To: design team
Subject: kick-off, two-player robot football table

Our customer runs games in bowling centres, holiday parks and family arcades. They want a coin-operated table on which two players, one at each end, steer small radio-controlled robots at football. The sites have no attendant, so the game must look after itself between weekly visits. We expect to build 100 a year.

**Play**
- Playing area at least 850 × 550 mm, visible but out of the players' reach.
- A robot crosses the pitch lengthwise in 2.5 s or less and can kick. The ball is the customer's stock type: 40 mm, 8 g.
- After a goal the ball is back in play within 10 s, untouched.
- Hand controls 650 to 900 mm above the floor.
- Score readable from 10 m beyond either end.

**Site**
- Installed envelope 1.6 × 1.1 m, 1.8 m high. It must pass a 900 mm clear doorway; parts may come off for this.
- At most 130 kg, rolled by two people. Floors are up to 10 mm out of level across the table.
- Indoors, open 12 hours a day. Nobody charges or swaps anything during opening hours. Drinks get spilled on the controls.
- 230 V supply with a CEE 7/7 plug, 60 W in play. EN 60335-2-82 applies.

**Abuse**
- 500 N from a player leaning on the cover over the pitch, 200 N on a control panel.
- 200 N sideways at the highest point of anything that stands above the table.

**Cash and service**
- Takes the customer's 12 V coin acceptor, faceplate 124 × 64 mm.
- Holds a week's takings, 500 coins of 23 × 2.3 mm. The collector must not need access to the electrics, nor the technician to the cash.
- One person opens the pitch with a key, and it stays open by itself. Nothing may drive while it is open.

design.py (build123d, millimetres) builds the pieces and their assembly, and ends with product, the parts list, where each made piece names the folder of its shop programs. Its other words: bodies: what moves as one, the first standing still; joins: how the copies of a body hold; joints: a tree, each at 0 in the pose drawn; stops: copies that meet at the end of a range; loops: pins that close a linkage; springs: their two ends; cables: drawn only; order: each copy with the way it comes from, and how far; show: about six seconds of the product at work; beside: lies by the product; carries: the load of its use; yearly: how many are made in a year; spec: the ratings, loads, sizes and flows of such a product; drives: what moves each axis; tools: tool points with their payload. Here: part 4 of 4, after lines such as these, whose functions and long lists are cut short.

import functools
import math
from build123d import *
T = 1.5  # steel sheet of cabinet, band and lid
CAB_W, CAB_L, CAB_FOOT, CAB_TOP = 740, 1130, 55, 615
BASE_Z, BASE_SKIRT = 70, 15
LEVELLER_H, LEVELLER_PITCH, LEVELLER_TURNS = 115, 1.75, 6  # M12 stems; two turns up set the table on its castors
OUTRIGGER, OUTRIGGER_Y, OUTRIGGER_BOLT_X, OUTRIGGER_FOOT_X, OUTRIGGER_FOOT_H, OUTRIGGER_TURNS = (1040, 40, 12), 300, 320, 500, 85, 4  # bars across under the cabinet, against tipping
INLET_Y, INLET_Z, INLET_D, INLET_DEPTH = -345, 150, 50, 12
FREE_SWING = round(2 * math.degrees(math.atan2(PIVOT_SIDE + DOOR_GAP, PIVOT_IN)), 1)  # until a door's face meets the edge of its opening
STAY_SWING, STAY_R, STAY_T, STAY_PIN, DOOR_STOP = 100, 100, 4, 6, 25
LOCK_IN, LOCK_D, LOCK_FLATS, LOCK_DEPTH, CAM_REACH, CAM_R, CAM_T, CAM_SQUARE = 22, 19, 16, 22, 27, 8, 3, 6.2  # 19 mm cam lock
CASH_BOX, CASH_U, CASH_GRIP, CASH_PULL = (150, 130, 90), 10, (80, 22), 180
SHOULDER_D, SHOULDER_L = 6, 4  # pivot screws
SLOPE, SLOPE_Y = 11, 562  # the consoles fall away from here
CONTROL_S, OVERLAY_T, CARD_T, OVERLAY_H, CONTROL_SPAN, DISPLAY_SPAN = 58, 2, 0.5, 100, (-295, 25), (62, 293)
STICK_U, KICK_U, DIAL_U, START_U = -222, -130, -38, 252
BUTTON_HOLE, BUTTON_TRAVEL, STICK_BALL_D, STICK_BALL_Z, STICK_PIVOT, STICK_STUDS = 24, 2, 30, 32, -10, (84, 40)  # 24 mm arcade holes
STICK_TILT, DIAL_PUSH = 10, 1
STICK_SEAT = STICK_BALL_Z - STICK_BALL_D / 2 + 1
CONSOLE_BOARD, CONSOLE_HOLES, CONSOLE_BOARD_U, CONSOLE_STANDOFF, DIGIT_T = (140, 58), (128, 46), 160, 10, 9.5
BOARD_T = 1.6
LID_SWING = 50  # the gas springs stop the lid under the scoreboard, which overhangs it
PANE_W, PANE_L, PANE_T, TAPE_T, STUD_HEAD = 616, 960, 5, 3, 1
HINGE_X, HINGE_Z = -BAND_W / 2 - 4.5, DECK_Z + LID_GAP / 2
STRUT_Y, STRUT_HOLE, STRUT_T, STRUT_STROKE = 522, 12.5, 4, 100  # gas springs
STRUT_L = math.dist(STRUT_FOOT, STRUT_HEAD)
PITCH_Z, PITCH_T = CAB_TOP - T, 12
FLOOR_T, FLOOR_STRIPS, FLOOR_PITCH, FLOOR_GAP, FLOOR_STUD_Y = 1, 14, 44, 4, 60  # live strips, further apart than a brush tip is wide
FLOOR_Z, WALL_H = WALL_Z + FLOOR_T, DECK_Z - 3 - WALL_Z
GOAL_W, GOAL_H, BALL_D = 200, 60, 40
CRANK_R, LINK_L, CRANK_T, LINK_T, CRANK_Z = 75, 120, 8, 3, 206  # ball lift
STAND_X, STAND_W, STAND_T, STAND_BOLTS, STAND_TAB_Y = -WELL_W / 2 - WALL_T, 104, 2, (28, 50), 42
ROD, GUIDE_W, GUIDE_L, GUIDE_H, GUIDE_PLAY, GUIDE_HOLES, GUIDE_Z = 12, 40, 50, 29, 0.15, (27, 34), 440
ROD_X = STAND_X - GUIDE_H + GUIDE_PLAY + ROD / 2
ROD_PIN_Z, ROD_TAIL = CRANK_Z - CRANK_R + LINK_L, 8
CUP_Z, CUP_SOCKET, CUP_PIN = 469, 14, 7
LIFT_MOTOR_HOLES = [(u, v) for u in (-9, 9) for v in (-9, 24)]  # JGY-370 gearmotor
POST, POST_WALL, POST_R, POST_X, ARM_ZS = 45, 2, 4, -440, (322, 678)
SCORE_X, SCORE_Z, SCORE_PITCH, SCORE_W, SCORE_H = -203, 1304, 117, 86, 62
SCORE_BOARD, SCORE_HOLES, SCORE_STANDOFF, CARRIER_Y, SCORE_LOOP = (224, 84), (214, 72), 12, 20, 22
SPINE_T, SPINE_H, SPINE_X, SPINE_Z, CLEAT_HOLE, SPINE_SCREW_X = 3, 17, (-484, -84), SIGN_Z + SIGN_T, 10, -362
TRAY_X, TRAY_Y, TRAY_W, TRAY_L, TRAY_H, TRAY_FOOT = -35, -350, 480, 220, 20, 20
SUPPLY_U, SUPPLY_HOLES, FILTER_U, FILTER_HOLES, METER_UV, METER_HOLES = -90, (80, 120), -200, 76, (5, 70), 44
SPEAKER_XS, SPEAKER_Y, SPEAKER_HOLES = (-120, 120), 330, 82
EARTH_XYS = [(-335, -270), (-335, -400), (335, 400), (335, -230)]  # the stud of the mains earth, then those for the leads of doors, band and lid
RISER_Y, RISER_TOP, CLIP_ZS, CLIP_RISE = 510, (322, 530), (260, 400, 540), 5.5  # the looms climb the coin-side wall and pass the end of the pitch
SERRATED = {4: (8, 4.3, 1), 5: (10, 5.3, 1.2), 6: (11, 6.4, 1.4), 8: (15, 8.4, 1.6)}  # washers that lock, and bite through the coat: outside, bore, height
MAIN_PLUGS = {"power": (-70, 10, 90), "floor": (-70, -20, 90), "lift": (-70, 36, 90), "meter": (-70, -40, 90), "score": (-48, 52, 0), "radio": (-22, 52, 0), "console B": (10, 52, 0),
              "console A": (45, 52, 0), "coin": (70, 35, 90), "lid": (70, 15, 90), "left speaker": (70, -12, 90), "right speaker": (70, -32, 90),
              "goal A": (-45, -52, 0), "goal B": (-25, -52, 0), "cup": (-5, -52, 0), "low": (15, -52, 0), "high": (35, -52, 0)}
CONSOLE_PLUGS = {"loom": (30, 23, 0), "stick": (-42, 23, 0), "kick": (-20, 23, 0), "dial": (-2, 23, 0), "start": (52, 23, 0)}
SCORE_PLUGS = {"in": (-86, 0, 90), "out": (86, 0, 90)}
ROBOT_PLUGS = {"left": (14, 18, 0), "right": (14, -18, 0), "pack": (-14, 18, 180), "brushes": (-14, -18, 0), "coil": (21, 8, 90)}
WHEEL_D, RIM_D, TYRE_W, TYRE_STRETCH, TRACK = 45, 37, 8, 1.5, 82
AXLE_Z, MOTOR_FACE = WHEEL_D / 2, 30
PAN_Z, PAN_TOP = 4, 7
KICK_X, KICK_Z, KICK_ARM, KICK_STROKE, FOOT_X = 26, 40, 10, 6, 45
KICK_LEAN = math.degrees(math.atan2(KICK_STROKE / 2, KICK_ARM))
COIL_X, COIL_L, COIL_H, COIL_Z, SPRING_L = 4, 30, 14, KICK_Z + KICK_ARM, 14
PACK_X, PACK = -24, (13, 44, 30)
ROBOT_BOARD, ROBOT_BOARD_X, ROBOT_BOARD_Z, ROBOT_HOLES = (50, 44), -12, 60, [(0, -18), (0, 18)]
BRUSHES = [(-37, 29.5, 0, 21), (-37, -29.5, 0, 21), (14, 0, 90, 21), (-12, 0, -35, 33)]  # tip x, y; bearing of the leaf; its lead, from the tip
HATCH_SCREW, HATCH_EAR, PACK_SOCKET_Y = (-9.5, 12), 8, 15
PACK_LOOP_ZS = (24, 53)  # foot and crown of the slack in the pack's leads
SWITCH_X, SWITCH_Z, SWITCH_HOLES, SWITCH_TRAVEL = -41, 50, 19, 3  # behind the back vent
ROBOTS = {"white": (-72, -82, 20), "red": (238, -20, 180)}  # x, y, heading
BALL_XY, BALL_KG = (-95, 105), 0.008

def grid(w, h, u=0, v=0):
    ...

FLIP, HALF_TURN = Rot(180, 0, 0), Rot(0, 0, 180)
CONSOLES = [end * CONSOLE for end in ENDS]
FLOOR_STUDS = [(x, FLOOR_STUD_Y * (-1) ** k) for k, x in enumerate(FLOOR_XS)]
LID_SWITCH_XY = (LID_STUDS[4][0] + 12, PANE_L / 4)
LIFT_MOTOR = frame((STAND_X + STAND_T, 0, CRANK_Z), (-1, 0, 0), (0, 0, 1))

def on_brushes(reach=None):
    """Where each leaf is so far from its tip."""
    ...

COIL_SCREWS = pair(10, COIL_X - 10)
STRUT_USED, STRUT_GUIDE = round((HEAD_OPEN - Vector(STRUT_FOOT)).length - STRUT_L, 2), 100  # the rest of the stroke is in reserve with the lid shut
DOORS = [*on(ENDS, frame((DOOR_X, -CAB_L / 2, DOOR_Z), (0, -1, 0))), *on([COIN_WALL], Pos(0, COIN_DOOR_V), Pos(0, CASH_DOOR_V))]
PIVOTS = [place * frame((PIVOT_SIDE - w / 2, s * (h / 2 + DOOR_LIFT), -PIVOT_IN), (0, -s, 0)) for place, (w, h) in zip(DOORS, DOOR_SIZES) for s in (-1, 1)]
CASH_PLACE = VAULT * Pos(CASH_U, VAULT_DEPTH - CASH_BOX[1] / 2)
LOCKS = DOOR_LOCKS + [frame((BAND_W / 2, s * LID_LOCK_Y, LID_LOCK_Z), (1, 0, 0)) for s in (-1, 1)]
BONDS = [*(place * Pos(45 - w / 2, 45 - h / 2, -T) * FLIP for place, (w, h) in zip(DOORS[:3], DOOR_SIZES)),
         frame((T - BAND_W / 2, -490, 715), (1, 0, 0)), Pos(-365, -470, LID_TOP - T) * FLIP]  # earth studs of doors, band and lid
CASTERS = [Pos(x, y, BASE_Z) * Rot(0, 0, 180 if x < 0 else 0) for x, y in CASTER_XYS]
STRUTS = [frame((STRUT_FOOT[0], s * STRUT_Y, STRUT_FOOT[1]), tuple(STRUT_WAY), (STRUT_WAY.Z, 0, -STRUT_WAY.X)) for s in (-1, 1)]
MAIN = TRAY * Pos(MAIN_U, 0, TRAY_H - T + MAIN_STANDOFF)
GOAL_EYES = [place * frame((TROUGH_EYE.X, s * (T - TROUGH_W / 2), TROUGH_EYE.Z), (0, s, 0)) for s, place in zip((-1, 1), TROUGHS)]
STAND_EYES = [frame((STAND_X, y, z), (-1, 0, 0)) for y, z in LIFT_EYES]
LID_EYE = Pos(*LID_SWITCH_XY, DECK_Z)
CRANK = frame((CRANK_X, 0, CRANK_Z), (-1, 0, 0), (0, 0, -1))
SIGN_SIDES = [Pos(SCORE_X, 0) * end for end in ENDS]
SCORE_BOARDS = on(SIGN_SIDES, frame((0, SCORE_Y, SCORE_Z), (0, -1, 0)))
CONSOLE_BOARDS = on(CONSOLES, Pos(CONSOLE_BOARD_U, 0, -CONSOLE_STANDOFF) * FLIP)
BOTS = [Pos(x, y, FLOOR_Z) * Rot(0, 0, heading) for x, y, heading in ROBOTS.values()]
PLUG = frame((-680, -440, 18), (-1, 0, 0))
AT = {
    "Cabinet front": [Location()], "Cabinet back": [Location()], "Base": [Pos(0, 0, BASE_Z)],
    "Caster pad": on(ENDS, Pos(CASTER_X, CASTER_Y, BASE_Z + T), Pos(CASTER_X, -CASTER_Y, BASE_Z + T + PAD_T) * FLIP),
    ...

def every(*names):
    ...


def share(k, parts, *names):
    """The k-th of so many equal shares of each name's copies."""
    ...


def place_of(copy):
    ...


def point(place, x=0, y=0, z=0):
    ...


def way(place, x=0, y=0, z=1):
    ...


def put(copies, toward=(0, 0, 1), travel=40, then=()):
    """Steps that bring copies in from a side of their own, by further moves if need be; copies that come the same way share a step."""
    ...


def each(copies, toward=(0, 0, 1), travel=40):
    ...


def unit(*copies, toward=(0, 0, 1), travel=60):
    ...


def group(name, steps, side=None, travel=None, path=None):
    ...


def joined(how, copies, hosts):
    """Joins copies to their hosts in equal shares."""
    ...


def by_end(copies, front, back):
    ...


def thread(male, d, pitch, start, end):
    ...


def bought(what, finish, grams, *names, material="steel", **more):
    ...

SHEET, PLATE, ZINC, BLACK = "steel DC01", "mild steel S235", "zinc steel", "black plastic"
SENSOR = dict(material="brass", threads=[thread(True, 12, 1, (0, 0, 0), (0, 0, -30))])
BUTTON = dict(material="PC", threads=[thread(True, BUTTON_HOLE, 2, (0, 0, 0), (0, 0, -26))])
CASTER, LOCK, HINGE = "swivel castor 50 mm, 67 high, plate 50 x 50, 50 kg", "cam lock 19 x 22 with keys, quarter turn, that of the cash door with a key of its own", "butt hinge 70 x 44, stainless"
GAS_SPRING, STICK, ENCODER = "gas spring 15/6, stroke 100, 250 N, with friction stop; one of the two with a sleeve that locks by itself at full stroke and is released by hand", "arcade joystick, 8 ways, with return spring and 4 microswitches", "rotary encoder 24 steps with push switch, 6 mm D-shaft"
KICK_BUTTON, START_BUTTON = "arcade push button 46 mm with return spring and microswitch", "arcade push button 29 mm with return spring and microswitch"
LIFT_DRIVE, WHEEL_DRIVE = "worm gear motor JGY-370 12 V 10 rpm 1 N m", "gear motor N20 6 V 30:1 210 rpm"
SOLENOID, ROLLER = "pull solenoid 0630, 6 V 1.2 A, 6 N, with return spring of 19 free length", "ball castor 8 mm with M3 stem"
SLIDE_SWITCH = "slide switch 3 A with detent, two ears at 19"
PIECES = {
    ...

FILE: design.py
    **bought("silver-graphite contact tip 3 x 2.5, tinned back", "blackened steel", 0.1, "Brush tip", material="copper"),
    **bought(SLIDE_SWITCH, ZINC, 1.8, "Switch body"), **bought(SLIDE_SWITCH, BLACK, 0.2, "Switch knob", material="PA6"),
    **bought("weld stud M4x8, head 12 x 1", "steel", 1.6, "Pane stud", "Bond stud", threads=[thread(True, 4, 0.7, (0, 0, STUD_HEAD), (0, 0, 9))]),
    **{name: bought(f"serrated lock washer DIN 6798 A {SERRATED[d][1]}", ZINC, d * d / 80, name)[name]
       for name, d in (("Earth washer", 4), ("Bond washer", 4), ("Frame washer", 4), ("Socket washer", 5), ("Band washer", 6), ("Outrigger washer", 6), ("Post washer", 8))},
    **bought("self-adhesive cable clip 20 x 20", "white plastic", 1.5, "Cable clip", material="PA6"), **bought("push-in cable bush for a 30 mm hole", "black rubber", 2, "Cable bush", material="TPE"),
    **bought("shoulder screw 6 x 4, M4, with locking patch", "steel", 3, "Door pivot", "Link pivot", "Strut pivot", threads=[thread(True, 4, 0.7, (0, 0, 0), (0, 0, -6))]),
    **bought(CASTER, ZINC, 70, "Caster plate", "Caster fork"), **bought(CASTER, "dark grey plastic", 35, "Caster wheel", material="PA6"),
    **bought(LOCK, "chrome", 24, "Lock barrel", material="zinc", threads=[thread(True, LOCK_D, 1, (0, 0, 0), (0, 0, -20))]),
    **bought(LOCK, "chrome", 20, "Lock plug", material="zinc", threads=[thread(False, 4, 0.7, (0, 0, 0.2 - LOCK_DEPTH - CAM_T), (0, 0, 7 - LOCK_DEPTH))]),
    **bought(LOCK, "steel", 8, "Key"), **bought("spare key for the cam lock", "steel", 8, "Spare key"), **bought("split key ring 25 mm", "chrome", 1.2, "Key ring"),
    **bought("thin nut M19x1", ZINC, 4, "Lock nut", threads=[thread(False, LOCK_D, 1, (0, 0, 0), (0, 0, 4))]),
    **bought(HINGE, "chrome", 38, "Fixed leaf", "Lid leaf", material="stainless steel 304"),
    **bought(GAS_SPRING, "chrome", 45, "Strut rod"), **bought(GAS_SPRING, "black paint", 75, "Strut tube"),
    **bought(GAS_SPRING, "black paint", 70, "Strut sleeve"),
    **bought("toughened glass 960 x 616 x 5", "clear", 7400, "Pane", material="glass"),
    **bought("glazing tape 12 x 4.5, foam, adhesive on both sides", "light grey rubber", 10, "Glazing tape", material="foam"),
    **bought("self-adhesive bevelled strip 8 x 3, soft open-cell foam, 5 kPa at a third", "black rubber", 10, "Lid seal", material="foam"),
    **bought("self-adhesive rubber block 40 x 10 x 14", "light grey rubber", 6, "Pane buffer", material="rubber"), **bought("snap-in recessed pull 100 x 12", "dark grey plastic", 6, "Lid pull", material="PP"),
    **bought("domed push-in plug 20 mm", "#f0f050 plastic", 2, "Side stud", material="PA6"),
    **bought(STICK, BLACK, 120, "Stick base", material="PA6"), **bought(STICK, "blackened steel", 25, "Stick lever", threads=[thread(True, 6, 1, (0, 0, STICK_SEAT), (0, 0, STICK_SEAT + 10))]),
    **{f"{team} ball top": bought("joystick ball top 30 mm, M6", colour, 17, "", material="ABS", threads=[thread(False, 6, 1, (0, 0, 1 - STICK_BALL_D / 2), (0, 0, -2))])[""]
       for team, colour in (("Red", "#c81420 plastic"), ("White", "#e6e6f0 plastic"))},
    **bought(KICK_BUTTON, BLACK, 22, "Kick bezel", **BUTTON), **bought(KICK_BUTTON, "#eef014 plastic", 6, "Kick cap", material="PC"),
    **bought(START_BUTTON, "#501410 plastic", 18, "Start bezel", **BUTTON), **bought(START_BUTTON, "#d83214 plastic", 4, "Start cap", material="PC"),
    **bought("ring nut M24x2", BLACK, 3, "Button nut", material="PA6", threads=[thread(False, BUTTON_HOLE, 2, (0, 0, 0), (0, 0, 6))]),
    **bought(ENCODER, ZINC, 12, "Encoder body", threads=[thread(True, 9, 0.75, (0, 0, -T), (0, 0, 5.5))]), **bought(ENCODER, "steel", 5, "Encoder shaft"),
    **bought("thin nut M9x0.75", ZINC, 1, "Encoder nut", threads=[thread(False, 9, 0.75, (0, 0, 0), (0, 0, 2))]),
    **bought("LED display, 3 digits 0.8 in, common cathode", "#38282c plastic", 14, "Time display", material="PC"),
    **bought("LED display, 2 digits 0.8 in, common cathode", "#38282c plastic", 10, "Credit display", material="PC"),
    **bought("LED display, 2 digits 1.8 in, common anode 12 V", "#302428 plastic", 50, "Score display", material="PC"),
    **bought("coin acceptor 12 V, faceplate 124 x 64, pulse output", "chrome", 330, "Coin acceptor", material="ABS"),
    **bought("coin meter 12 V 1 W", BLACK, 45, "Coin meter", material="ABS"),
    **bought("mains filter 250 V 3 A with two-pole switch and 2 A fuse, enclosed", ZINC, 140, "Mains filter"),
    **bought("enclosed power supply 230 V to 12 V 12.5 A, 150 W", "aluminium", 700, "Power supply", material="aluminium",
             threads=[thread(False, 3, 0.5, (u, v, 0), (u, v, 6)) for u, v in grid(*SUPPLY_HOLES)]),
    **bought("mains plug CEE 7/7, 250 V 16 A", BLACK, 45, "Mains plug", material="PVC"),
    **bought("loudspeaker 100 mm 8 ohm 5 W", "black paint", 280, "Speaker"),
    **bought("radio module 2.4 GHz 1.6 mW, 5 V serial, cased", BLACK, 6, "Radio", material="ABS"),
    **bought("infrared reflex sensor M12, flanged, with background suppression, 30 mm range on black, 12 V, NPN", "brass", 20, "Ball sensor", **SENSOR),
    **bought("infrared reflex sensor M12, flanged, 30 mm range, 12 V, NPN", "brass", 20, "Lid switch", **SENSOR), **bought("inductive sensor M12, flanged, 4 mm range, 12 V, NPN", "brass", 20, "Lift switch", **SENSOR),
    **bought(LIFT_DRIVE, "steel", 155, "Lift motor", threads=[thread(False, 3, 0.5, (u, v, 0), (u, v, -6)) for u, v in LIFT_MOTOR_HOLES]), **bought(LIFT_DRIVE, "steel", 7, "Lift motor shaft"),
    **bought(WHEEL_DRIVE, "brass", 9, "Wheel motor"), **bought(WHEEL_DRIVE, "steel", 1, "Wheel shaft"),
    **bought(SOLENOID, ZINC, 28, "Solenoid", threads=[thread(False, 3, 0.5, (x - COIL_X, y, -COIL_H / 2), (x - COIL_X, y, -3.4)) for x, y in COIL_SCREWS]), **bought(SOLENOID, "steel", 8, "Plunger"),
    **bought(SOLENOID, "steel", 0.2, "Kicker spring", material="spring steel"),
    **bought("lithium-polymer battery 7.4 V 400 mAh with protection, balancer, thermistor cut-out and keyed socket", "blue plastic", 26, "Pack", material="PVC"),
    **bought(ROLLER, ZINC, 5, "Roller cup", threads=[thread(True, 3, 0.5, (0, 0, 9), (0, 0, 15))]), **bought(ROLLER, "steel", 2, "Roller ball"),
    **bought("table football 40 mm", "#484c50 plastic", 1000 * BALL_KG, "Ball", material="PP"),
}

BOND = ("Bond stud", "Bond washer", "Bond nut")
DOOR_NAMES, TEAMS = ["door A", "door B", "coin door", "cash door"], list(ROBOTS)

LOCK_HOSTS, DOOR_PANELS = [*DOOR_NAMES, "frame", "frame"], every("End door", "Coin door", "Cash door")
BODIES = {
    "frame": [],
    "lid": every("Lid top", "Lid rim", "Lid keeper", "Glazing tape", "Pane", "Pane strip", "Pane stud", "Pane nut", "Pane buffer", "Lid pull", "Lid leaf")
    + share(1, 2, "Hinge screw", "Hinge nut", "Strut bracket", "Strut pivot") + share(4, 5, *BOND),
    **{name: share(k, 2, "End door", "Door stay", "Stay screw") + share(k, 6, "Lock barrel", "Lock nut") + share(k, 5, *BOND) for k, name in enumerate(DOOR_NAMES[:2])},
    "coin door": every("Coin door", "Coin acceptor", "Acceptor screw", "Acceptor nut") + share(2, 6, "Lock barrel", "Lock nut") + share(2, 5, *BOND),
    "cash door": every("Cash door") + share(3, 6, "Lock barrel", "Lock nut"),
    "crank": ["Crank-1", "Crank set screw-1", "Lift motor shaft-1", "Link pivot-1"], "link": ["Link-1"], "cup": ["Lift rod-1", "Lift cup-1", "Cup screw-1", "Link pivot-2"],
    "ball": ["Ball-1"],
}
JOINTS, STOPS, LOOPS, DRIVES, SPRINGS = [], [], [], [], []


def joint(name, kind, on_body, place, axis=(0, 0, 1), copies=None, **more):
    if copies:
        BODIES[name] = copies
    JOINTS.append({"name": name, "type": kind, "on": on_body, "moves": name, "at": point(place), "axis": way(place, *axis), **more})


def stop(name, at, *between):
    STOPS.append({"joint": name, "at": at, "between": list(between)})


for k, host in enumerate(LOCK_HOSTS):
    joint(f"lock {k + 1}", "hinge", host, LOCKS[k], copies=share(k, 6, "Lock plug", "Cam screw") + [every("Lock cam", "Lid hook")[k]] + {0: ["Key-1", "Key ring-1", "Spare key-1"], 2: ["Key-2"]}.get(k, []),
          range=[0, 90], holds_by=share(k, 6, "Lock barrel", "Lock plug"))
for k, name in enumerate(DOOR_NAMES):
    swing, meet = (STAY_SWING, share(k, 2, "Stay screw", "Door stop")) if k < 2 else (FREE_SWING, [DOOR_PANELS[k], "Coin frame-1"])
    joint(name, "hinge", "frame", PIVOTS[2 * k], (0, 0, -1), range=[0, swing], after={f"lock {k + 1}": 90})
    stop(name, 0, DOOR_PANELS[k], f"Lock catch-{k + 1}")
    stop(name, swing, *meet)
joint("cash box", "slide", "frame", CASH_PLACE, (0, -1, 0), ["Cash box-1"], range=[0, CASH_PULL], comes_out=True, after={"lock 4": 90, "cash door": FREE_SWING})
stop("cash box", 0, "Cash box-1", "Vault-1")
joint("lid", "hinge", "frame", Pos(HINGE_X, 0, HINGE_Z), (0, -1, 0), range=[0, LID_SWING], after={"lock 5": 90, "lock 6": 90}, holds_by=["Strut tube-1", "Strut rod-1"])
stop("lid", LID_SWING, "Strut tube-1", "Strut rod-1")
for k, strut in enumerate(STRUTS):
    joint(f"strut rod {k + 1}", "hinge", "frame", strut, (0, -1, 0), [f"Strut rod-{k + 1}", *every("Strut sleeve")[:k]])
    joint(f"strut tube {k + 1}", "slide", f"strut rod {k + 1}", strut, copies=[f"Strut tube-{k + 1}"], range=[round(STRUT_USED - STRUT_STROKE, 2), STRUT_USED])
    LOOPS.append({"between": [f"strut tube {k + 1}", "lid"], "at": point(strut, z=STRUT_L), "axis": [0, 1, 0]})
for k, caster in enumerate(CASTERS):
    joint(f"swivel {k + 1}", "hinge", "frame", caster, copies=[f"Caster fork-{k + 1}"])
    joint(f"caster {k + 1}", "hinge", f"swivel {k + 1}", AT["Caster wheel"][k], copies=[f"Caster wheel-{k + 1}"])
for k, foot in enumerate(AT["Leveller"]):
    # drawn up to roll the table; screwed further down, by 15 at most, a foot lifts its corner to level the pitch
    joint(f"leveller {k + 1}", "screw", "frame", foot, copies=share(k, 4, "Leveller", "Leveller lock nut"), pitch=LEVELLER_PITCH, range=[0, 360 * LEVELLER_TURNS])
for k, foot in enumerate(AT["Outrigger foot"]):
    joint(f"outrigger foot {k + 1}", "screw", "frame", foot, copies=share(k, 4, "Outrigger foot", "Outrigger lock nut"), pitch=LEVELLER_PITCH, range=[0, 360 * OUTRIGGER_TURNS])
for k, (end, team) in enumerate((("A", "Red"), ("B", "White"))):
    n, console = k + 1, CONSOLES[k]
    # a spring inside centres the stick when the hand lets go
    joint(f"stick {end}", "ball", "frame", console * Pos(STICK_U, 0, STICK_PIVOT), copies=[f"Stick lever-{n}", f"Dust cover-{n}", f"{team} ball top-1"], range=[-STICK_TILT, STICK_TILT], holds_by="hand")
    # the dial turns without end, from detent to detent
    joint(f"dial {end}", "turn-slide", "frame", console * Pos(DIAL_U, 0), copies=[f"Encoder shaft-{n}", f"{team} dial-1", f"Dial set screw-{n}"],
          range={"slide": [-DIAL_PUSH, 0], "turn": [-180, 180]}, holds_by=[f"Encoder shaft-{n}", f"Encoder body-{n}"])
    for button, u in (("Kick", KICK_U), ("Start", START_U)):
        joint(f"{button.lower()} {end}", "slide", "frame", console * Pos(u, 0), (0, 0, -1), [f"{button} cap-{n}"], range=[0, BUTTON_TRAVEL], holds_by=[f"{button} cap-{n}", f"{button} bezel-{n}"])
joint("crank", "hinge", "frame", CRANK)
joint("link", "hinge", "crank", CRANK * Pos(CRANK_R, 0))
joint("cup", "slide", "frame", AT["Lift rod"][0], range=[0, 2 * CRANK_R])
LOOPS.append({"between": ["link", "cup"], "at": [ROD_X + ROD / 2 + SHOULDER_L / 2, 0, ROD_PIN_Z], "axis": [1, 0, 0]})
DRIVES.append({"joint": "crank", "by": ["Lift motor-1", "Lift motor shaft-1"], "rated": 1.0, "peak": 2.4, "speed": 60, "brake": True})

AIM = math.degrees(math.atan2(BALL_XY[1] - ROBOTS["white"][1], BALL_XY[0] - ROBOTS["white"][0]))
RUNS = {"white": (AIM, [-330, 115]), "red": (180, [0, 150])}  # a free run over the pitch: bearing, millimetres
BALL_RUN = 378
KICK_SWING = round(2 * KICK_LEAN, 1)
for k, (team, bot) in enumerate(zip(TEAMS, BOTS)):
    n, own = k + 1, [f"{team.title()} {part}-1" for part in ("chassis", "shell")]
    bearing, run = RUNS[team]
    # a robot is fixed to nothing: its wheels drive it anywhere on the pitch and turn it without end
    joint(team, "turn-slide", "frame", Pos(bot.position) * Rot(0, 0, bearing), (1, 0, 0), about=[0, 0, 1], range={"slide": run, "turn": [-180, 180]}, loose=True,
          copies=own + share(k, 2, "Kicker pin", "Kicker nut", "Head", "Head screw", "Shell screw", "Wheel motor", "Motor clamp", "Clamp screw", "Solenoid", "Kicker spring", "Solenoid screw", "Pack",
                             "Robot board", "Robot board screw", "Brush", "Brush tip", "Brush screw", "Roller cup", "Roller nut",
                             "Pack hatch", "Hatch insert", "Hatch screw", "Switch body", "Switch screw"))
    joint(f"{team} switch", "slide", team, AT["Switch knob"][k], (-1, 0, 0), [f"Switch knob-{n}"], range=[0, SWITCH_TRAVEL], holds_by=share(k, 2, "Switch knob", "Switch body"))
    for j, side in enumerate(("left", "right")):
        wheel = share(2 * k + j, 4, "Wheel shaft", "Wheel", "Tyre", "Wheel set screw")
        joint(f"{team} {side} wheel", "hinge", team, bot * Pos(0, (1 - 2 * j) * TRACK / 2, AXLE_Z), (0, 1, 0), wheel)
        DRIVES.append({"joint": f"{team} {side} wheel", "by": [f"Wheel motor-{2 * k + j + 1}", wheel[0]], "rated": 0.015, "peak": 0.045, "speed": 1260})
    joint(f"{team} roller", "hinge", team, AT["Roller ball"][k], (0, 1, 0), [f"Roller ball-{n}"])  # the ball turns every way in its cup
    joint(f"{team} kicker", "hinge", team, bot * Pos(KICK_X, 0, KICK_Z), (0, -1, 0), [f"{team.title()} kicker-1"], range=[0, KICK_SWING])
    joint(f"{team} plunger", "slide", team, AT["Plunger"][k], (-1, 0, 0), [f"Plunger-{n}"], range=[0, KICK_STROKE])
    LOOPS.append({"between": [f"{team} kicker", f"{team} plunger"], "type": "slot", "at": point(bot, KICK_X + KICK_STROKE / 2, 0, COIL_Z), "axis": way(bot, 0, 1, 0),
                  "along": way(bot, math.sin(math.radians(KICK_LEAN)), 0, math.cos(math.radians(KICK_LEAN)))})
    DRIVES.append({"joint": f"{team} plunger", "by": [f"Solenoid-{n}", f"Plunger-{n}"], "rated": 3, "peak": 6, "speed": 300})
    SPRINGS.append({"copy": f"Kicker spring-{n}", "from": [team, point(bot, COIL_X, 0, COIL_Z)], "to": [f"{team} plunger", point(bot, COIL_X + SPRING_L, 0, COIL_Z)]})
joint("ball", "slide", "frame", AT["Ball"][0] * Rot(0, 0, 86), (1, 0, 0), range=[0, BALL_RUN], loose=True)  # it rolls anywhere, and through goal, trough, channel and lift

CABINET, BAND = ("Cabinet front-1", "Cabinet back-1"), ("Band front-1", "Band back-1")
DOOR_FRAMES = [*CABINET, "Coin frame-1", "Coin frame-1"]
JOINS = [
    # stitch and spot welds; the butt seams of the skins are ground flush
    [*CABINET, "weld"], *[["Base-1", half, "weld"] for half in CABINET], *joined("weld", every("Caster pad", "Base rail", "Outrigger boss"), "Base"), *by_end(every("Caster pad"), *CABINET)("weld"),
    *joined("weld", "Cross rail", CABINET), *joined("weld", "Wall rib", CABINET), *joined("weld", "Wall rib", ["Backing plate-1"]),
    *joined("weld", "Bond stud", every("End door", "Coin door", "Band front", "Lid top")),
    ["Backing plate-1", CABINET[0], "weld"], ["Backing plate-1", CABINET[1], "weld"], ["Inlet ring-1", CABINET[0], "weld"], ["Inlet plate-1", "Inlet ring-1", "weld"],
    *joined("weld", "Pivot lug", DOOR_FRAMES), *joined("weld", "Lock catch", DOOR_FRAMES), *joined("weld", "Door stop", CABINET), *joined("weld", "Door stop", "Base"), *joined("weld", "Door stay", "End door"),
    *joined("weld", "Post nut", "Backing plate"), *joined("weld", "Leveller nut", [f"Caster pad-{n}" for n in (3, 4, 2, 1)]),
    *joined("weld", "Outrigger foot nut", every("Outrigger") * 2),
    *joined("weld", "Channel", CABINET), *joined("weld", "Goal trough", ["Cross rail-2", "Cross rail-4"]),
    *joined("weld", every("Vault floor", "Vault roof"), "Vault"), *joined("weld", "Box guide", "Vault floor"), ["Coin chute-1", "Vault roof-1", "weld"],
    [*BAND, "weld"], *[[copy, half, "weld"] for copy in ("Deck-1", "Backing plate-2") for half in BAND], *joined("weld", "Strut bracket", [*BAND, "Lid top-1", "Lid top-1"]),
    *joined("weld", "Deck rail", "Deck"), *joined("weld", "Deck rail", BAND),
    *joined("weld", every("Lid rim", "Lid keeper", "Pane stud"), "Lid top"), ["Lid rim-1", "Lid rim-2", "weld"], *joined("weld", share(1, 2, "Strut bracket"), "Lid rim"),
    *joined("weld", every("Lower arm", "Upper arm", "Post cap"), "Post"), *joined("weld", "Post plate", every("Lower arm", "Upper arm")),
    ["Socket floor-1", "Socket-1", "weld"], *joined("weld", every("Socket", "Sign spine", "Face cleat", "Football bracket"), "Sign rim"), *joined("weld", "Score carrier", "Sign spine"),
    # self-clinching hardware and push-in parts
    *by_end(every("Band nut"), *CABINET)("press"), *joined("press", every("Stand nut", "Earth stud", "Base stud"), "Base"), *joined("press", "Cover nut", BAND),
    *joined("press", "Ledge nut", CABINET), *by_end(every("Frame stud"), *CABINET)("press"), *joined("press", "Dust cover", "Stick lever"),
    *joined("press", "Hatch insert", every("White chassis", "Red chassis")), ["Strut sleeve-1", "Strut rod-2", "press"],
    *joined("press", "Cable bush", ["Backing plate-1", "Sign spine-1"]), *joined("press", "Main standoff", "Electrics tray"),
    *joined("press", "Guide nut", "Lift stand"), *joined("press", "Floor stud", "Floor strip"), *joined("press", every("Stick stud", "Console standoff"), "Deck"),
    *joined("press", "Hinge nut", [*BAND, *every("Lid rim")]), *joined("press", "Score standoff", "Score carrier"),
    *by_end(every("Side stud"), *BAND)("snap"), *[["Lid pull-1", rim, "snap"] for rim in every("Lid rim")],
    *joined("press", "Tyre", "Wheel"),  # stretched over the lips of its wheel
    # adhesive tape and self-adhesive parts; solvent cement on the ABS walls
    *joined("glue", every("Floor strip", "Floor filler", "Goal sill"), "Pitch"), *joined("glue", "Goal", "End wall"), *joined("glue", "Goal roof", "End wall"), *joined("glue", "Goal roof", "Goal"),
    ["Lift shaft-1", "Serve wall-1", "glue"], ["Lid seal-1", "Deck-1", "glue"],
    *joined("glue", "Cable clip", CABINET), *joined("glue", "Pane buffer", "Pane strip"),
    *joined("glue", every("Control overlay", "Display card"), "Deck"), *joined("glue", "Display overlay", "Display card"),
    ["Glazing tape-1", "Lid top-1", "glue"], ["Pane-1", "Glazing tape-1", "glue"],
    *joined("solder", "Time display", "Console board"), *joined("solder", "Credit display", "Console board"), *joined("solder", "Score display", "Score board"),
    *joined("solder", "Brush tip", "Brush"), *joined("linked", ["Key-1", "Spare key-1"], "Key ring"),
]

UP, DOWN = (0, 0, 1), (0, 0, -1)
HATCH_Y = 300  # the cabinet is open between its cross rails until the pitch goes in


def inside(copies, toward=UP, travel=30, then=()):
    """Steps for copies that come down through the open top of the cabinet, and across to their places."""
    steps = []
    for copy in every(copies) if isinstance(copies, str) else copies:
        path = [Vector(way(place_of(copy), *toward)) * travel, *map(Vector, then)]
        start = sum(path, place_of(copy).position)
        path += [(-start.X, math.copysign(HATCH_Y, start.Y) - start.Y, 0), (0, 0, 900)]
        steps.append({"put": [copy], "path": [tuple(move) for move in path]})
    return steps


def by_console(copies, *moves):
    """Steps for copies that come up through an open console and along inside the band; moves are their last ones, in their own frame."""
    steps = []
    for copy in copies:
        path = [Vector(way(place_of(copy), *move)) for move in moves]
        start = sum(path, place_of(copy).position)
        path += [(0, math.copysign(SLOPE_Y + 45, start.Y) - start.Y, 0), (math.copysign(295, start.X) - start.X, 0, 0), (0, 0, -300)]
        steps.append({"put": [copy], "path": [tuple(move) for move in path]})
    return steps


def lock_steps(k):
    return [*unit(*share(k, 6, "Lock barrel", "Lock plug")), *put([f"Lock nut-{k + 1}"], travel=25)]


def bond_steps(k, names=BOND):
    return [step for name in names for step in put(share(k, 5, name))]


def half_steps(k):
    mine = lambda name: [copy for copy in every(name) if (place_of(copy).position.Y > 1) == bool(k)]
    return [*put([CABINET[k]]), *put(mine("Cross rail"), DOWN, 600), *put(mine("Band nut"), travel=600), {"put": mine("Channel"), "from": list(DOWN), "travel": 600},
            *put(mine("Goal trough"), DOWN, 0.5, then=[(60, 0, 0), (0, 0, -700)]), *put(share(k, 4, "Pivot lug")), *put(share(k, 4, "Lock catch"), DOWN),
            *put(mine("Ledge nut")), *put(mine("Frame stud"), DOWN), *(put("Inlet ring") + put("Inlet plate")) * (1 - k)]


def end_door_steps(k):
    """The door is offered up open at a right angle, with its stay through the opening, and swung shut."""
    aside, hung = group(DOOR_NAMES[k], [*put([f"End door-{k + 1}"]), *put([f"Door stay-{k + 1}"]), *bond_steps(k), *lock_steps(k)], path=[way(DOORS[k], 40, 0, 0), way(DOORS[k], 0, 0, 150)])
    return [aside, {**hung, "turn": {"at": point(PIVOTS[2 * k]), "axis": list(DOWN), "angle": 90}}]


def robot_steps(k):
    team, mine = TEAMS[k].title(), lambda *names: share(k, 2, *names)
    lean = way(BOTS[k], math.sin(math.radians(KICK_LEAN)), 0, math.cos(math.radians(KICK_LEAN)))
    return group(f"{TEAMS[k]} robot", [
        *put([f"{team} chassis-1"]), *unit(*mine("Roller cup", "Roller ball"), toward=DOWN), *put(mine("Roller nut")), *put(mine("Hatch insert")),
        *[step for n in range(k * len(BRUSHES), (k + 1) * len(BRUSHES)) for step in group(f"brush {n + 1}", put([f"Brush-{n + 1}"]) + put([f"Brush tip-{n + 1}"], DOWN), DOWN, 40)], *put(mine("Brush screw")),
        *[{"put": share(2 * k + j, 4, "Wheel motor", "Wheel shaft"), "from": list(UP), "travel": 50} for j in (0, 1)],
        *put([f"{team} kicker-1"], (1, 0, 0), 50), *put(mine("Kicker pin")), *put(mine("Kicker nut")),
        *group(f"{TEAMS[k]} coil", [*put(mine("Motor clamp")), *unit(*mine("Solenoid", "Plunger", "Kicker spring")), *put(mine("Solenoid screw")),
                                    *unit(*mine("Switch body", "Switch knob")), *put(mine("Switch screw"))], lean, 50),
        *put(mine("Clamp screw"), travel=50), *put(mine("Robot board")), *put(mine("Robot board screw")),
        *[step for j in (0, 1) for step in group(f"wheel {2 * k + j + 1}", put(share(2 * k + j, 4, "Wheel")) + put(share(2 * k + j, 4, "Tyre")), way(AT["Wheel"][2 * k + j]), 25)],
        *put(mine("Wheel set screw")),
        *group(f"{TEAMS[k]} body", [*put([f"{team} shell-1"]), *put(mine("Head")), *put(mine("Head screw"), travel=80)], UP, 80), *put(mine("Shell screw")),
        *put(mine("Pack"), DOWN, 60), *put(mine("Pack hatch"), DOWN), *put(mine("Hatch screw")),
    ], path=[(0, 0, 2), (-BOTS[k].position.X / 2, 0, 0), (0, 0, 300)])


ORDER = [
    # the cabinet is welded and coated
    *put("Base"), {"put": every("Caster pad", "Base rail"), "from": list(UP), "travel": 40}, *put("Leveller nut"), *put("Stand nut"), *put("Outrigger boss", DOWN), *put(every("Earth stud", "Base stud"), DOWN),
    *group("front half", half_steps(0), (0, -1, 0), 1200), *group("back half", half_steps(1), (0, 1, 0), 1200), *inside(["Backing plate-1"], DOWN, 100), *inside(share(0, 2, "Post nut")),
    *inside("Wall rib", (1, 0, 0), 60, then=[(0, 0, 40)]), *inside("Door stop", (1, 0, 0), 60, then=[(0, 0, 100)]),
    *[step for k in range(4) for step in unit(*share(k, 4, "Caster plate", "Caster fork", "Caster wheel"), toward=DOWN)], *put("Caster bolt", travel=80),
    *put("Leveller", DOWN, 130), *inside("Leveller lock nut", travel=80),
    # doors
    *group("coin frame", [*put("Coin frame"), *put(share(1, 2, "Pivot lug")), *put(share(1, 2, "Lock catch"), DOWN)], path=[(-200, 0, 0), (0, HATCH_Y, 0), (0, 0, 700)]),
    *inside(every("Frame washer")[4:] + every("Frame nut")[4:], travel=100), *put("Door washer", (0, -1, 0)), *end_door_steps(0), *end_door_steps(1),
    *group("coin door", [*put("Coin door"), *bond_steps(2), *put("Coin acceptor", travel=120), *put("Acceptor screw"), *put("Acceptor nut"), *lock_steps(2)], (1, 0, 0), 150),
    *group("cash door", [*put("Cash door"), *lock_steps(3)], (1, 0, 0), 60),
    *inside(every("Door pivot")[:4], travel=70), *inside(every("Door pivot")[4:], travel=20, then=[(-150, 0, 0)]), *inside("Stay screw", travel=70),
    *inside("Lock cam", travel=120), *inside(every("Cam screw")[:4], travel=120), *put(["Key-2"]),
    *group("keys", [*put(["Key-1"]), *put("Spare key", DOWN), {"put": ["Key ring-1"], "in_place": "threaded"}], way(LOCKS[0]), 40),
    *group("vault", [*put("Vault"), *put("Vault floor", DOWN), *put("Box guide", travel=250), *put("Vault roof"), *put("Coin chute"), *put("Cash box", (0, 1, 0), CASH_PULL)],
           path=[(-150, 0, 0), (0, HATCH_Y, 0), (0, 0, 700)]),
    *inside(every("Frame washer")[:4] + every("Frame nut")[:4], travel=200),
    # electrics
    *inside("Cable clip", travel=100), *put("Cord gland"), *inside("Gland nut"), *inside(every("Earth washer", "Earth nut"), travel=60), *inside(["Cable bush-1"], travel=100), *put("Mains plug"),
    *group("electrics", [*put("Electrics tray"), *put("Main standoff", DOWN), *put("Power supply"), *put("Supply screw"), *put("Mains filter"), *put("Coin meter"), *put("Unit screw"),
                         *put("Main board"), *put("Main board screw")], path=[(0, 0, 35), (0, -HATCH_Y - TRAY_Y, 0), (0, 0, 800)]),
    *inside("Tray nut", travel=80), *put("Speaker", travel=800), *put("Speaker nut", travel=800),
    *put(every("Ball sensor")[:2], travel=34, then=[(0, 0, 200)]), *inside(every("Sensor nut")[:2], travel=35),
    # ball lift
    *group("lift", [*put("Lift stand"), *put("Guide nut"), *unit("Lift motor-1", "Lift motor shaft-1", toward=DOWN), *put("Lift motor screw"),
                    *put(["Ball sensor-3", *every("Lift switch")]), *put(every("Sensor nut")[2:5]), *put("Crank"), *put("Crank set screw"), *put("Lift guide"),
                    *group("plunger", [*put("Lift rod"), *put("Lift cup"), *put("Cup screw"), *put("Link", DOWN), *put(["Link pivot-2"])], (-1, 0, 0), 60),
                    *put(["Link pivot-1"]), *put("Guide cover"), *put("Guide screw", travel=50)], path=[(150, 0, 0), (0, 0, 700)]),
    *inside("Stand bolt", travel=20, then=[(100, 0, 0), (0, 0, 200)]),
    # pitch
    *group("pitch", [*put("Pitch"), *[step for k in range(FLOOR_STRIPS) for step in group(f"strip {k + 1}", put([f"Floor strip-{k + 1}"]) + put([f"Floor stud-{k + 1}"], DOWN), UP, 40)],
                     *put("Floor filler"), *put("Goal sill"), *put("Floor washer"), *put("Floor nut"), *put("Radio"), *put("Radio screw"), *put("Side wall"), *put("Serve wall"), *put("End wall"), *put("Wall screw", travel=150),
                     *put("Goal", (0, 1, 0)), *put("Goal roof", travel=100), *put("Lift shaft", (0, 1, 0))], UP, 250),
    *put(every("Pitch screw", "Stand screw"), travel=150),
    # band and consoles
    *group("band", [*put("Band front"), *put("Band back", (0, 1, 0)), *put(["Backing plate-2"], DOWN), *put(share(1, 2, "Post nut")), *put(share(0, 2, "Strut bracket")), *bond_steps(3, BOND[:1]), *put("Cover nut"), *put("Deck rail"), *put("Deck"),
                    *put(share(0, 2, "Hinge nut")), *put(every("Stick stud", "Console standoff"), DOWN), *bond_steps(3, BOND[1:]), *put("Side stud"), *put("Lid seal"),
                    *put(every("Control overlay", "Display card")), *put("Display overlay"),
                    *[step for k in (0, 1) for step in [
                        *unit(*share(k, 2, "Stick base", "Stick lever"), toward=DOWN, travel=45), *unit(*share(k, 2, "Encoder body", "Encoder shaft"), toward=DOWN, travel=30),
                        *unit(*share(k, 2, "Kick bezel", "Kick cap")), *unit(*share(k, 2, "Start bezel", "Start cap")),
                        *group(f"display {k + 1}", put(share(k, 2, "Console board")) + put(share(k, 2, "Time display", "Credit display")), way(CONSOLES[k], 0, 0, -1), 30)]],
                    *put("Stick nut"), *put("Button nut", travel=50), *put("Encoder nut"), *put("Console board screw"), *put("Dust cover"), *put(every("Red ball top", "White ball top", "Red dial", "White dial")),
                    *put("Dial set screw"), *put("Lid switch"), *put(["Sensor nut-6"], travel=35, then=[(-100, 0, 0), (0, 0, -200)]), *lock_steps(4), *lock_steps(5),
                    *put("Lid hook", DOWN), *put(every("Cam screw")[4:])], UP, 500),
    *put("Band washer", travel=160), *put("Band bolt", travel=160),
    # outriggers, before anything stands above the table
    *[step for k in (0, 1) for step in group(f"outrigger {k + 1}", [
        *put([f"Outrigger-{k + 1}"]),
        *[move for n in (k + 1, k + 3) for move in put([f"Outrigger foot nut-{n}"], DOWN) + put([f"Outrigger foot-{n}"], DOWN, 100) + put([f"Outrigger lock nut-{n}"], travel=60)]], DOWN, 100)],
    *put("Outrigger washer"), *put("Outrigger bolt", travel=60),
    # post
    *group("post", [*put("Post"), *put("Lower arm"), *put("Upper arm"), *put("Post plate", DOWN), *put("Post cap")], (-1, 0, 0), 100), *put("Post washer"), *put("Post bolt"),
    *robot_steps(0), *robot_steps(1), *put("Ball", travel=200),
    # lid
    *group("lid", [*put("Lid top"), *each("Lid rim", (0, -1, 0)), *put("Lid keeper"), *put(share(1, 2, "Strut bracket")), *put("Pane stud"), *put(share(1, 2, "Hinge nut")), *bond_steps(4),
                   *put("Glazing tape", DOWN), *put("Pane", DOWN), *put("Pane strip", DOWN), *put("Pane nut"), *put("Pane buffer", DOWN)], path=[(0, 12, 0), (0, 0, 250)]), *put("Lid pull"),
    *[step for k in (0, 1) for step in unit(*share(k, 2, "Fixed leaf", "Lid leaf"))], *put("Hinge screw"),
    # the hinged lid is held open while the gas springs are pinned, fully out and under no load; these steps give their ways in with it shut
    *[{"put": share(k, 2, "Strut rod", "Strut tube") + every("Strut sleeve")[:k], "turn": {"at": point(STRUTS[k]), "axis": [0, 1, 0], "angle": 30}, "path": [(0, s * 85, 0), (40, 0, 0), (0, 0, -300)]} for k, s in enumerate((-1, 1))],
    *by_console(share(0, 2, "Strut pivot"), (0, 0, 15)), *by_console(share(1, 2, "Strut pivot"), (0, 0, 12), (0, 80, 0)),
    *put("Console cover", DOWN), *put("Cover screw"),
    # scoreboard
    *group("scoreboard", [*put("Sign rim"), *put("Socket", DOWN), *put("Socket floor", DOWN), *put(every("Sign spine", "Face cleat"), (0, 1, 0), 100), *put("Football bracket", (0, 1, 0), 60),
                          *[step for k in (0, 1) for step in group(f"carrier {k + 1}", put([f"Score carrier-{k + 1}"]) + put(share(k, 2, "Score standoff"), DOWN), path=[(0, 0, SPINE_H), way(SIGN_SIDES[k], 0, 60, 0)])],
                          *put(["Cable bush-2"]), *put("Football", (0, 1, 0), 60), *put(every("Football screw", "Football nut"), travel=60),
                          *[step for k in (0, 1) for step in group(f"score {k + 1}", put([f"Score board-{k + 1}"]) + put(share(k, 2, "Score display")), way(SIGN_SIDES[k], 0, 1, 0), 40)],
                          *put("Score board screw"), *put(["Sign face-1"]), *put(["Sign face-2"], DOWN), *put("Face screw")], UP, 60),
    *put("Socket washer"), *put("Socket screw"),
]


def cable(d, colours, corners, body="frame", last=None):
    """One lead of each colour, side by side through the corners and bent at four diameters. last: the body that carries the end, if that is another."""
    points, colours = [Vector(c) for c in corners], colours.split()
    runs = [b - a for a, b in zip(points, points[1:])]
    through = [[body, points[0], runs[0]]]
    for k, (a, b) in enumerate(zip(runs, runs[1:])):
        room = min(a.length / (2.05 if k else 1.05), b.length / (2.05 if k < len(runs) - 2 else 1.05))
        reach = min(max(4 * d * math.tan(math.radians(a.get_angle(b)) / 2), 2 * d), room)
        through += [[body, points[k + 1] - a.normalized() * reach, a], [body, points[k + 1] + b.normalized() * reach, b]]
    through.append([last or body, points[-1], runs[-1]])
    beside = runs[0].cross(runs[1]).normalized() * (1.1 * d) if len(colours) > 1 else Vector()
    return [{"d": d, "finish": f"{colour} rubber",
             "through": [[on_body, [round(v, 2) for v in p + beside * (k - 0.5)], [round(v, 4) for v in run.normalized()]] for on_body, p, run in through]} for k, colour in enumerate(colours)]


def seen(place, *corners):
    return [point(place, *c) for c in corners]


def loom(plug, d, colours, height, *corners, **more):
    """A cable that rises from a plug of the main board and runs at that height to the first of the corners."""
    x, y, z = point(MAIN, *MAIN_PLUGS[plug][:2], BOARD_T)
    return cable(d, colours, [(x, y, z), (x, y, height), (*corners[0][:2], height), *[c for c in corners if len(c) > 2]], **more)


def riser(s, off=0):
    """The way of a loom through the clips at one end and up into the band."""
    x, y = CAB_W / 2 - T - CLIP_RISE, s * RISER_Y + off
    return [(x, y), (x, y, CLIP_ZS[-1] + 25), (RISER_TOP[0] + 2 * off, s * RISER_TOP[1], 600), (RISER_TOP[0] + 2 * off, s * RISER_TOP[1], 660)]


def earth(stud, bond, body, *corners):
    """A green lead from a stud in the base to one on a door, the band or the lid."""
    return cable(2.5, "green", [(*EARTH_XYS[stud], BASE_Z + 12), *corners, point(BONDS[bond], z=16 if body == "lid" else 35), point(BONDS[bond], z=9)], last=body)


def console_cables(console):
    def lead(plug, d, depth, u, v, z):
        x, y, top = point(Pos(CONSOLE_BOARD_U, 0, -CONSOLE_STANDOFF) * FLIP, *CONSOLE_PLUGS[plug][:2], BOARD_T)
        return cable(d, "yellow black", seen(console, (x, y, top), (x, y, -depth), (u, v, -depth), (u, v, z)))
    return [*lead("stick", 2.5, 72, STICK_U + 19, 0, -32), *lead("kick", 1.6, 64, KICK_U, 0, OVERLAY_T - 48),
            *lead("dial", 2, 40, DIAL_U, 0, -T - 12), *lead("start", 1.6, 64, START_U, 0, CARD_T + OVERLAY_T - 48)]


def robot_cables(team, bot):
    top, side, socket = ROBOT_BOARD_Z + BOARD_T, ROBOT_BOARD[1] / 2 + 5.5, (PACK_X, PACK_SOCKET_Y, PAN_TOP + PACK[2] + 6)
    above = (*socket[:2], PACK_LOOP_ZS[1])

    def lead(plug, colours, *corners):
        x, y = ROBOT_BOARD_X + ROBOT_PLUGS[plug][0], ROBOT_PLUGS[plug][1]
        return cable(1, colours, seen(bot, (x, y, top), (x, y, corners[0][2]), *corners), team)
    return [core for leads in (
        *[lead(plug, "red black", (2, s * side, 70), (2, s * side, 38), (10, s * 2, 38), (10, s * 2, AXLE_Z), (3, s * 6, AXLE_Z)) for plug, s in (("left", 1), ("right", -1))],
        lead("coil", "red blue", (17, 13, 68.5), (17, 13, COIL_Z), (4, 13, COIL_Z), (-2, 8, COIL_Z)),
        # the pack's plug has a loop of lead that follows it out through the hatch; its plus goes by the switch
        lead("pack", "black", (-26, side, 70), (-26, side, 55), (-35, 19, 46), (-35, 19, PACK_LOOP_ZS[0]), *[(-43, PACK_SOCKET_Y, z) for z in PACK_LOOP_ZS], above, socket),
        lead("pack", "red", (-30, side - 1, 69), (-30, side - 1, 55), (-30, 12, 55), (-29.5, 3, SWITCH_Z), (SWITCH_X + 7, 3, SWITCH_Z)),
        cable(1, "red", seen(bot, (SWITCH_X + 7, 0, SWITCH_Z), (-29.5, 0, SWITCH_Z), (-30, 10, 46), (-24, 25, 45), (-24, 25, PACK_LOOP_ZS[0]), *[(-15, 25, z) for z in PACK_LOOP_ZS], above, socket), team),
        *[lead("brushes", "black", (x, math.copysign(side, v), 70.5), (x, math.copysign(side, v), 38), (u + 2 * (u > 0), v, 34 if u > 0 else 24), (u + 2 * (u > 0), v, 16), (u, v, 10), (u, v, PAN_Z))
          for x, (u, v) in zip((-20, -26, -4, -4), on_brushes())]) for core in leads]


DECK_TOP = BASE_Z + T + TRAY_H
FILTER_X, SUPPLY_X, EARTH_XY = TRAY_X + FILTER_U, TRAY_X + SUPPLY_U, EARTH_XYS[0]
CONSOLE_INS = [seen(place, (*CONSOLE_PLUGS["loom"][:2], 60), (*CONSOLE_PLUGS["loom"][:2], BOARD_T)) for place in CONSOLE_BOARDS]
SCORE_INS = {plug: [point(place, *SCORE_PLUGS[plug][:2], BOARD_T) for place in SCORE_BOARDS] for plug in SCORE_PLUGS}
STUD_TIP = FLOOR_Z - 20

# Supply rails
#   230 V 0.7 A: plug, cord and gland, mains filter (two-pole switch, 2 A fuse), power supply. Earth: filter and supply to their own stud in the base;
#     doors, band and lid each have a lead to another; post, scoreboard, coin frame and vault are bonded by serrated washers.
#   12 V 12.5 A from the supply, 4 A at most. Behind a 3 A fuse: lift motor (1.3 A stalled), sensors, coin acceptor and meter, score boards (0.75 A).
#     Behind a 1 A fuse and a MOSFET: the floor strips (0.55 A).
#   5 V 3 A from the converter on the main board, 1.2 A used: its logic, amplifier and speakers, radio, console boards.
#   7.4 V in each robot, from its pack through the slide switch and a 2 A resettable fuse: wheel motors (pulsed to 6 V, 0.7 A stalled each).
#     Behind a 0.35 A resettable fuse of its own: the solenoid (1.2 A for 50 ms, once a second at most); the fuse cuts it off if it stays on.
#     The floor charges the pack at 0.27 A in every pose, through four brushes, their eight diodes and a two-cell charger; the controller reads both voltages.
# Drivers and inputs
#   Lift motor: DRV8871 on the main board; its two end switches, the three ball sensors and the lid switch go to inputs of the main board, each by its own three-core lead.
#   Wheel motors: TB6612 (1.2 A a side) on the robot board, braked by shorting. Solenoid: a MOSFET with flyback diode there.
#   Joystick, dial and buttons: shift register on the console board, then the console loom. Coin acceptor: pulse input. Meter: a MOSFET.
#   Stop: there is no stop button. Opening the lid switches off the floor and the lift and halts both robots, as does 200 ms without a packet.
CABLES = sum([
    cable(7, "black", [point(PLUG), (-610, -438, 4), (-535, -430, 6), (-480, -392, 70), (-420, INLET_Y, INLET_Z), (FILTER_X, INLET_Y, INLET_Z), (FILTER_X, INLET_Y, DECK_TOP + 36)]),
    cable(2.5, "brown blue", [(FILTER_X, TRAY_Y + 22, DECK_TOP + 36), (FILTER_X, TRAY_Y + 22, 165), (SUPPLY_X - 30, TRAY_Y + 92, 165), (SUPPLY_X - 30, TRAY_Y + 92, DECK_TOP + 16)]),
    cable(2.5, "green", [(FILTER_X - 15, TRAY_Y + 22, DECK_TOP + 36), (FILTER_X - 15, TRAY_Y + 22, 145), (*EARTH_XY, 145), (*EARTH_XY, BASE_Z + 12)]),
    cable(2.5, "green", [(SUPPLY_X - 10, TRAY_Y + 92, DECK_TOP + 16), (SUPPLY_X - 10, TRAY_Y + 92, 180), (*EARTH_XY, 180), (*EARTH_XY, BASE_Z + 12)]),
    loom("power", 2.8, "red black", 150, (SUPPLY_X + 25, TRAY_Y + 92, DECK_TOP + 16)),
    earth(1, 0, "door A", (*EARTH_XYS[1], 170), (-270, -440, 190)), earth(2, 1, "door B", (*EARTH_XYS[2], 170), (270, 440, 190)), earth(3, 2, "coin door", (*EARTH_XYS[3], 385), (300, -120, 385)),
    *[earth(3, bond, body, (*EARTH_XYS[3], 140), (*riser(-1, off)[0], 140), *riser(-1, off)[1:], (RISER_TOP[0] + 2 * off, off - 585, 660), (-370, off - 585, 660), *more)
      for bond, body, off, more in ((3, "frame", -4.5, [(-375, -505, 690)]), (4, "lid", 4.5, [(-366, -528, 700), (-366, -528, 762), (-366, -490, 762)]))],
    loom("console A", 6, "grey", 190, *riser(-1), *CONSOLE_INS[0]),
    loom("console B", 6, "grey", 160, (160, 400), (*riser(1, 2.5)[0], 160), *riser(1, 2.5)[1:], (RISER_TOP[0], 590, 660), (-60, 590, 660), *CONSOLE_INS[1]),
    loom("score", 5, "grey", 170, (-240, -68, ARM_ZS[0]), (-350, -68, ARM_ZS[0]), (-350, 0, ARM_ZS[0]), (POST_X, 0, ARM_ZS[0]), (POST_X, 0, 1290),
         (SCORE_INS["in"][0][0], 0, SCORE_INS["in"][0][2]), SCORE_INS["in"][0]),
    # the link between the score boards lies in a loop, so that either board is plugged outside the shell
    cable(4, "grey", [SCORE_INS["out"][0], *[(x, y, SCORE_Z + z) for x, y, z in (
        (SCORE_INS["out"][0][0], 3, 0), (SCORE_X, 3, SCORE_LOOP), (SCORE_X, -3, -SCORE_LOOP), (SCORE_INS["in"][1][0], -3, 0))], SCORE_INS["in"][1]]),
    loom("radio", 3, "grey", 180, (0, 0, PITCH_Z - 7)),
    *[loom(plug, 3, "black", height, (point(eye)[0], point(eye)[1] - math.copysign(65, point(eye)[1]), point(eye)[2]), point(eye, z=-32))
      for plug, height, eye in (("goal A", 200, GOAL_EYES[0]), ("goal B", 205, GOAL_EYES[1]))],
    *[loom(plug, 3, "black", height, (x, 0, point(eye)[2]), point(eye, z=-32)) for plug, height, x, eye in zip(("cup", "low", "high"), (210, 175, 215), (-235, -255, -245), STAND_EYES)],
    loom("lift", 2, "red black", 185, (-250, 95), (STAND_X + 15, 95, CRANK_Z + 3), point(LIFT_MOTOR, 3, 62, -13)),
    loom("lid", 3, "black", 165, (185, 200), (*riser(1, -3.5)[0], 165), *riser(1, -3.5)[1:], (LID_SWITCH_XY[0], 490, 690), (*LID_SWITCH_XY, 690), point(LID_EYE, z=-32)),
    loom("coin", 3, "grey", 155, (300, -170), (320, -170, 450), (310, -100, 440), (280, -50, 370), (225, 0, 380), *seen(AT["Coin acceptor"][0], (0, 0, -140), (0, 0, -105)), last="coin door"),
    loom("meter", 1.6, "red blue", 140, (TRAY_X + METER_UV[0], TRAY_Y + METER_UV[1], DECK_TOP + 22)),
    *[loom(plug, 2, "red black", height, (x, SPEAKER_Y, BASE_Z + T + 42)) for plug, height, x in zip(("left speaker", "right speaker"), (145, 150), SPEAKER_XS)],
    *[loom("floor", 2.5, colour, height, (*FLOOR_STUDS[k], STUD_TIP)) for k, colour, height in ((6, "red", 220), (7, "black", 225))],
    *[cable(2.5, ("red", "black")[k % 2], [(*a, STUD_TIP), (*a, STUD_TIP - 25), (*b, STUD_TIP - 25), (*b, STUD_TIP)]) for k, (a, b) in enumerate(zip(FLOOR_STUDS, FLOOR_STUDS[2:]))],
    *map(console_cables, CONSOLES), *map(robot_cables, TEAMS, BOTS),
], [])


def wheels(team, forward=0.0, turning=0.0):
    """Wheel angles that go with a robot's run and its turn on the spot."""
    return {f"{team} {side} wheel": round(math.degrees((forward + s * math.radians(turning) * TRACK / 2) / (WHEEL_D / 2))) for side, s in (("left", -1), ("right", 1))}


TO_BALL, DASH, BLOCK = AIM - ROBOTS["white"][2], RUNS["white"][1][1], 150

SHOW = [
    {"move": {"start B": BUTTON_TRAVEL, "start A": BUTTON_TRAVEL}, "seconds": 0.3},
    {"move": {"start B": 0, "start A": 0, "dial B.turn": TO_BALL, "white.turn": TO_BALL, **wheels("white", 0, TO_BALL)}, "seconds": 0.9},
    {"move": {"stick B.tilt": 8, "stick A.tilt": 8, "white.slide": DASH, **wheels("white", DASH, TO_BALL), "red.slide": BLOCK, **wheels("red", BLOCK)}, "seconds": 1.1},
    {"move": {"stick B.tilt": 0, "stick A.tilt": 0, "kick B": BUTTON_TRAVEL, "white plunger": KICK_STROKE, "ball": 30}, "seconds": 0.2},
    {"move": {"kick B": 0, "white plunger": 0, "ball": BALL_RUN, "dial A.turn": -60, "red.turn": -60, **wheels("red", BLOCK, -60), "red plunger": KICK_STROKE}, "seconds": 0.9},
    {"move": {"crank": 180, "red plunger": 0, "white.slide": -100, **wheels("white", -100, TO_BALL)}, "seconds": 1.2},
    {"move": {"crank": 360, "lock 5": 90, "lock 6": 90}, "seconds": 0.8},
    {"move": {"lid": LID_SWING}, "seconds": 1.0},
]

product = {
    "name": "Robot football arcade table",
    "yearly": 100,
    "pieces": PIECES,
    "bodies": BODIES,
    "joins": JOINS,
    "joints": JOINTS,
    "stops": STOPS,
    "loops": LOOPS,
    "drives": DRIVES,
    "springs": SPRINGS,
    "cables": CABLES,
    "order": ORDER,
    "tools": [*({"on": f"{team.title()} kicker-1", "at": point(bot, FOOT_X, 0, BALL_D / 2), "payload_kg": BALL_KG} for team, bot in zip(TEAMS, BOTS)),
              {"on": "Lift cup-1", "at": [ROD_X, 0, CUP_Z + BALL_D], "payload_kg": BALL_KG}],
    "carries": [{"on": ["Control overlay-1"], "newtons": 200}, {"on": ["Pane-1"], "newtons": 500}],  # players lean on a console and on the pane
    "beside": ["Mains plug-1"],
    "show": SHOW,
    "spec": {"grams": 120000, "volts": 230, "watts": 60},
}
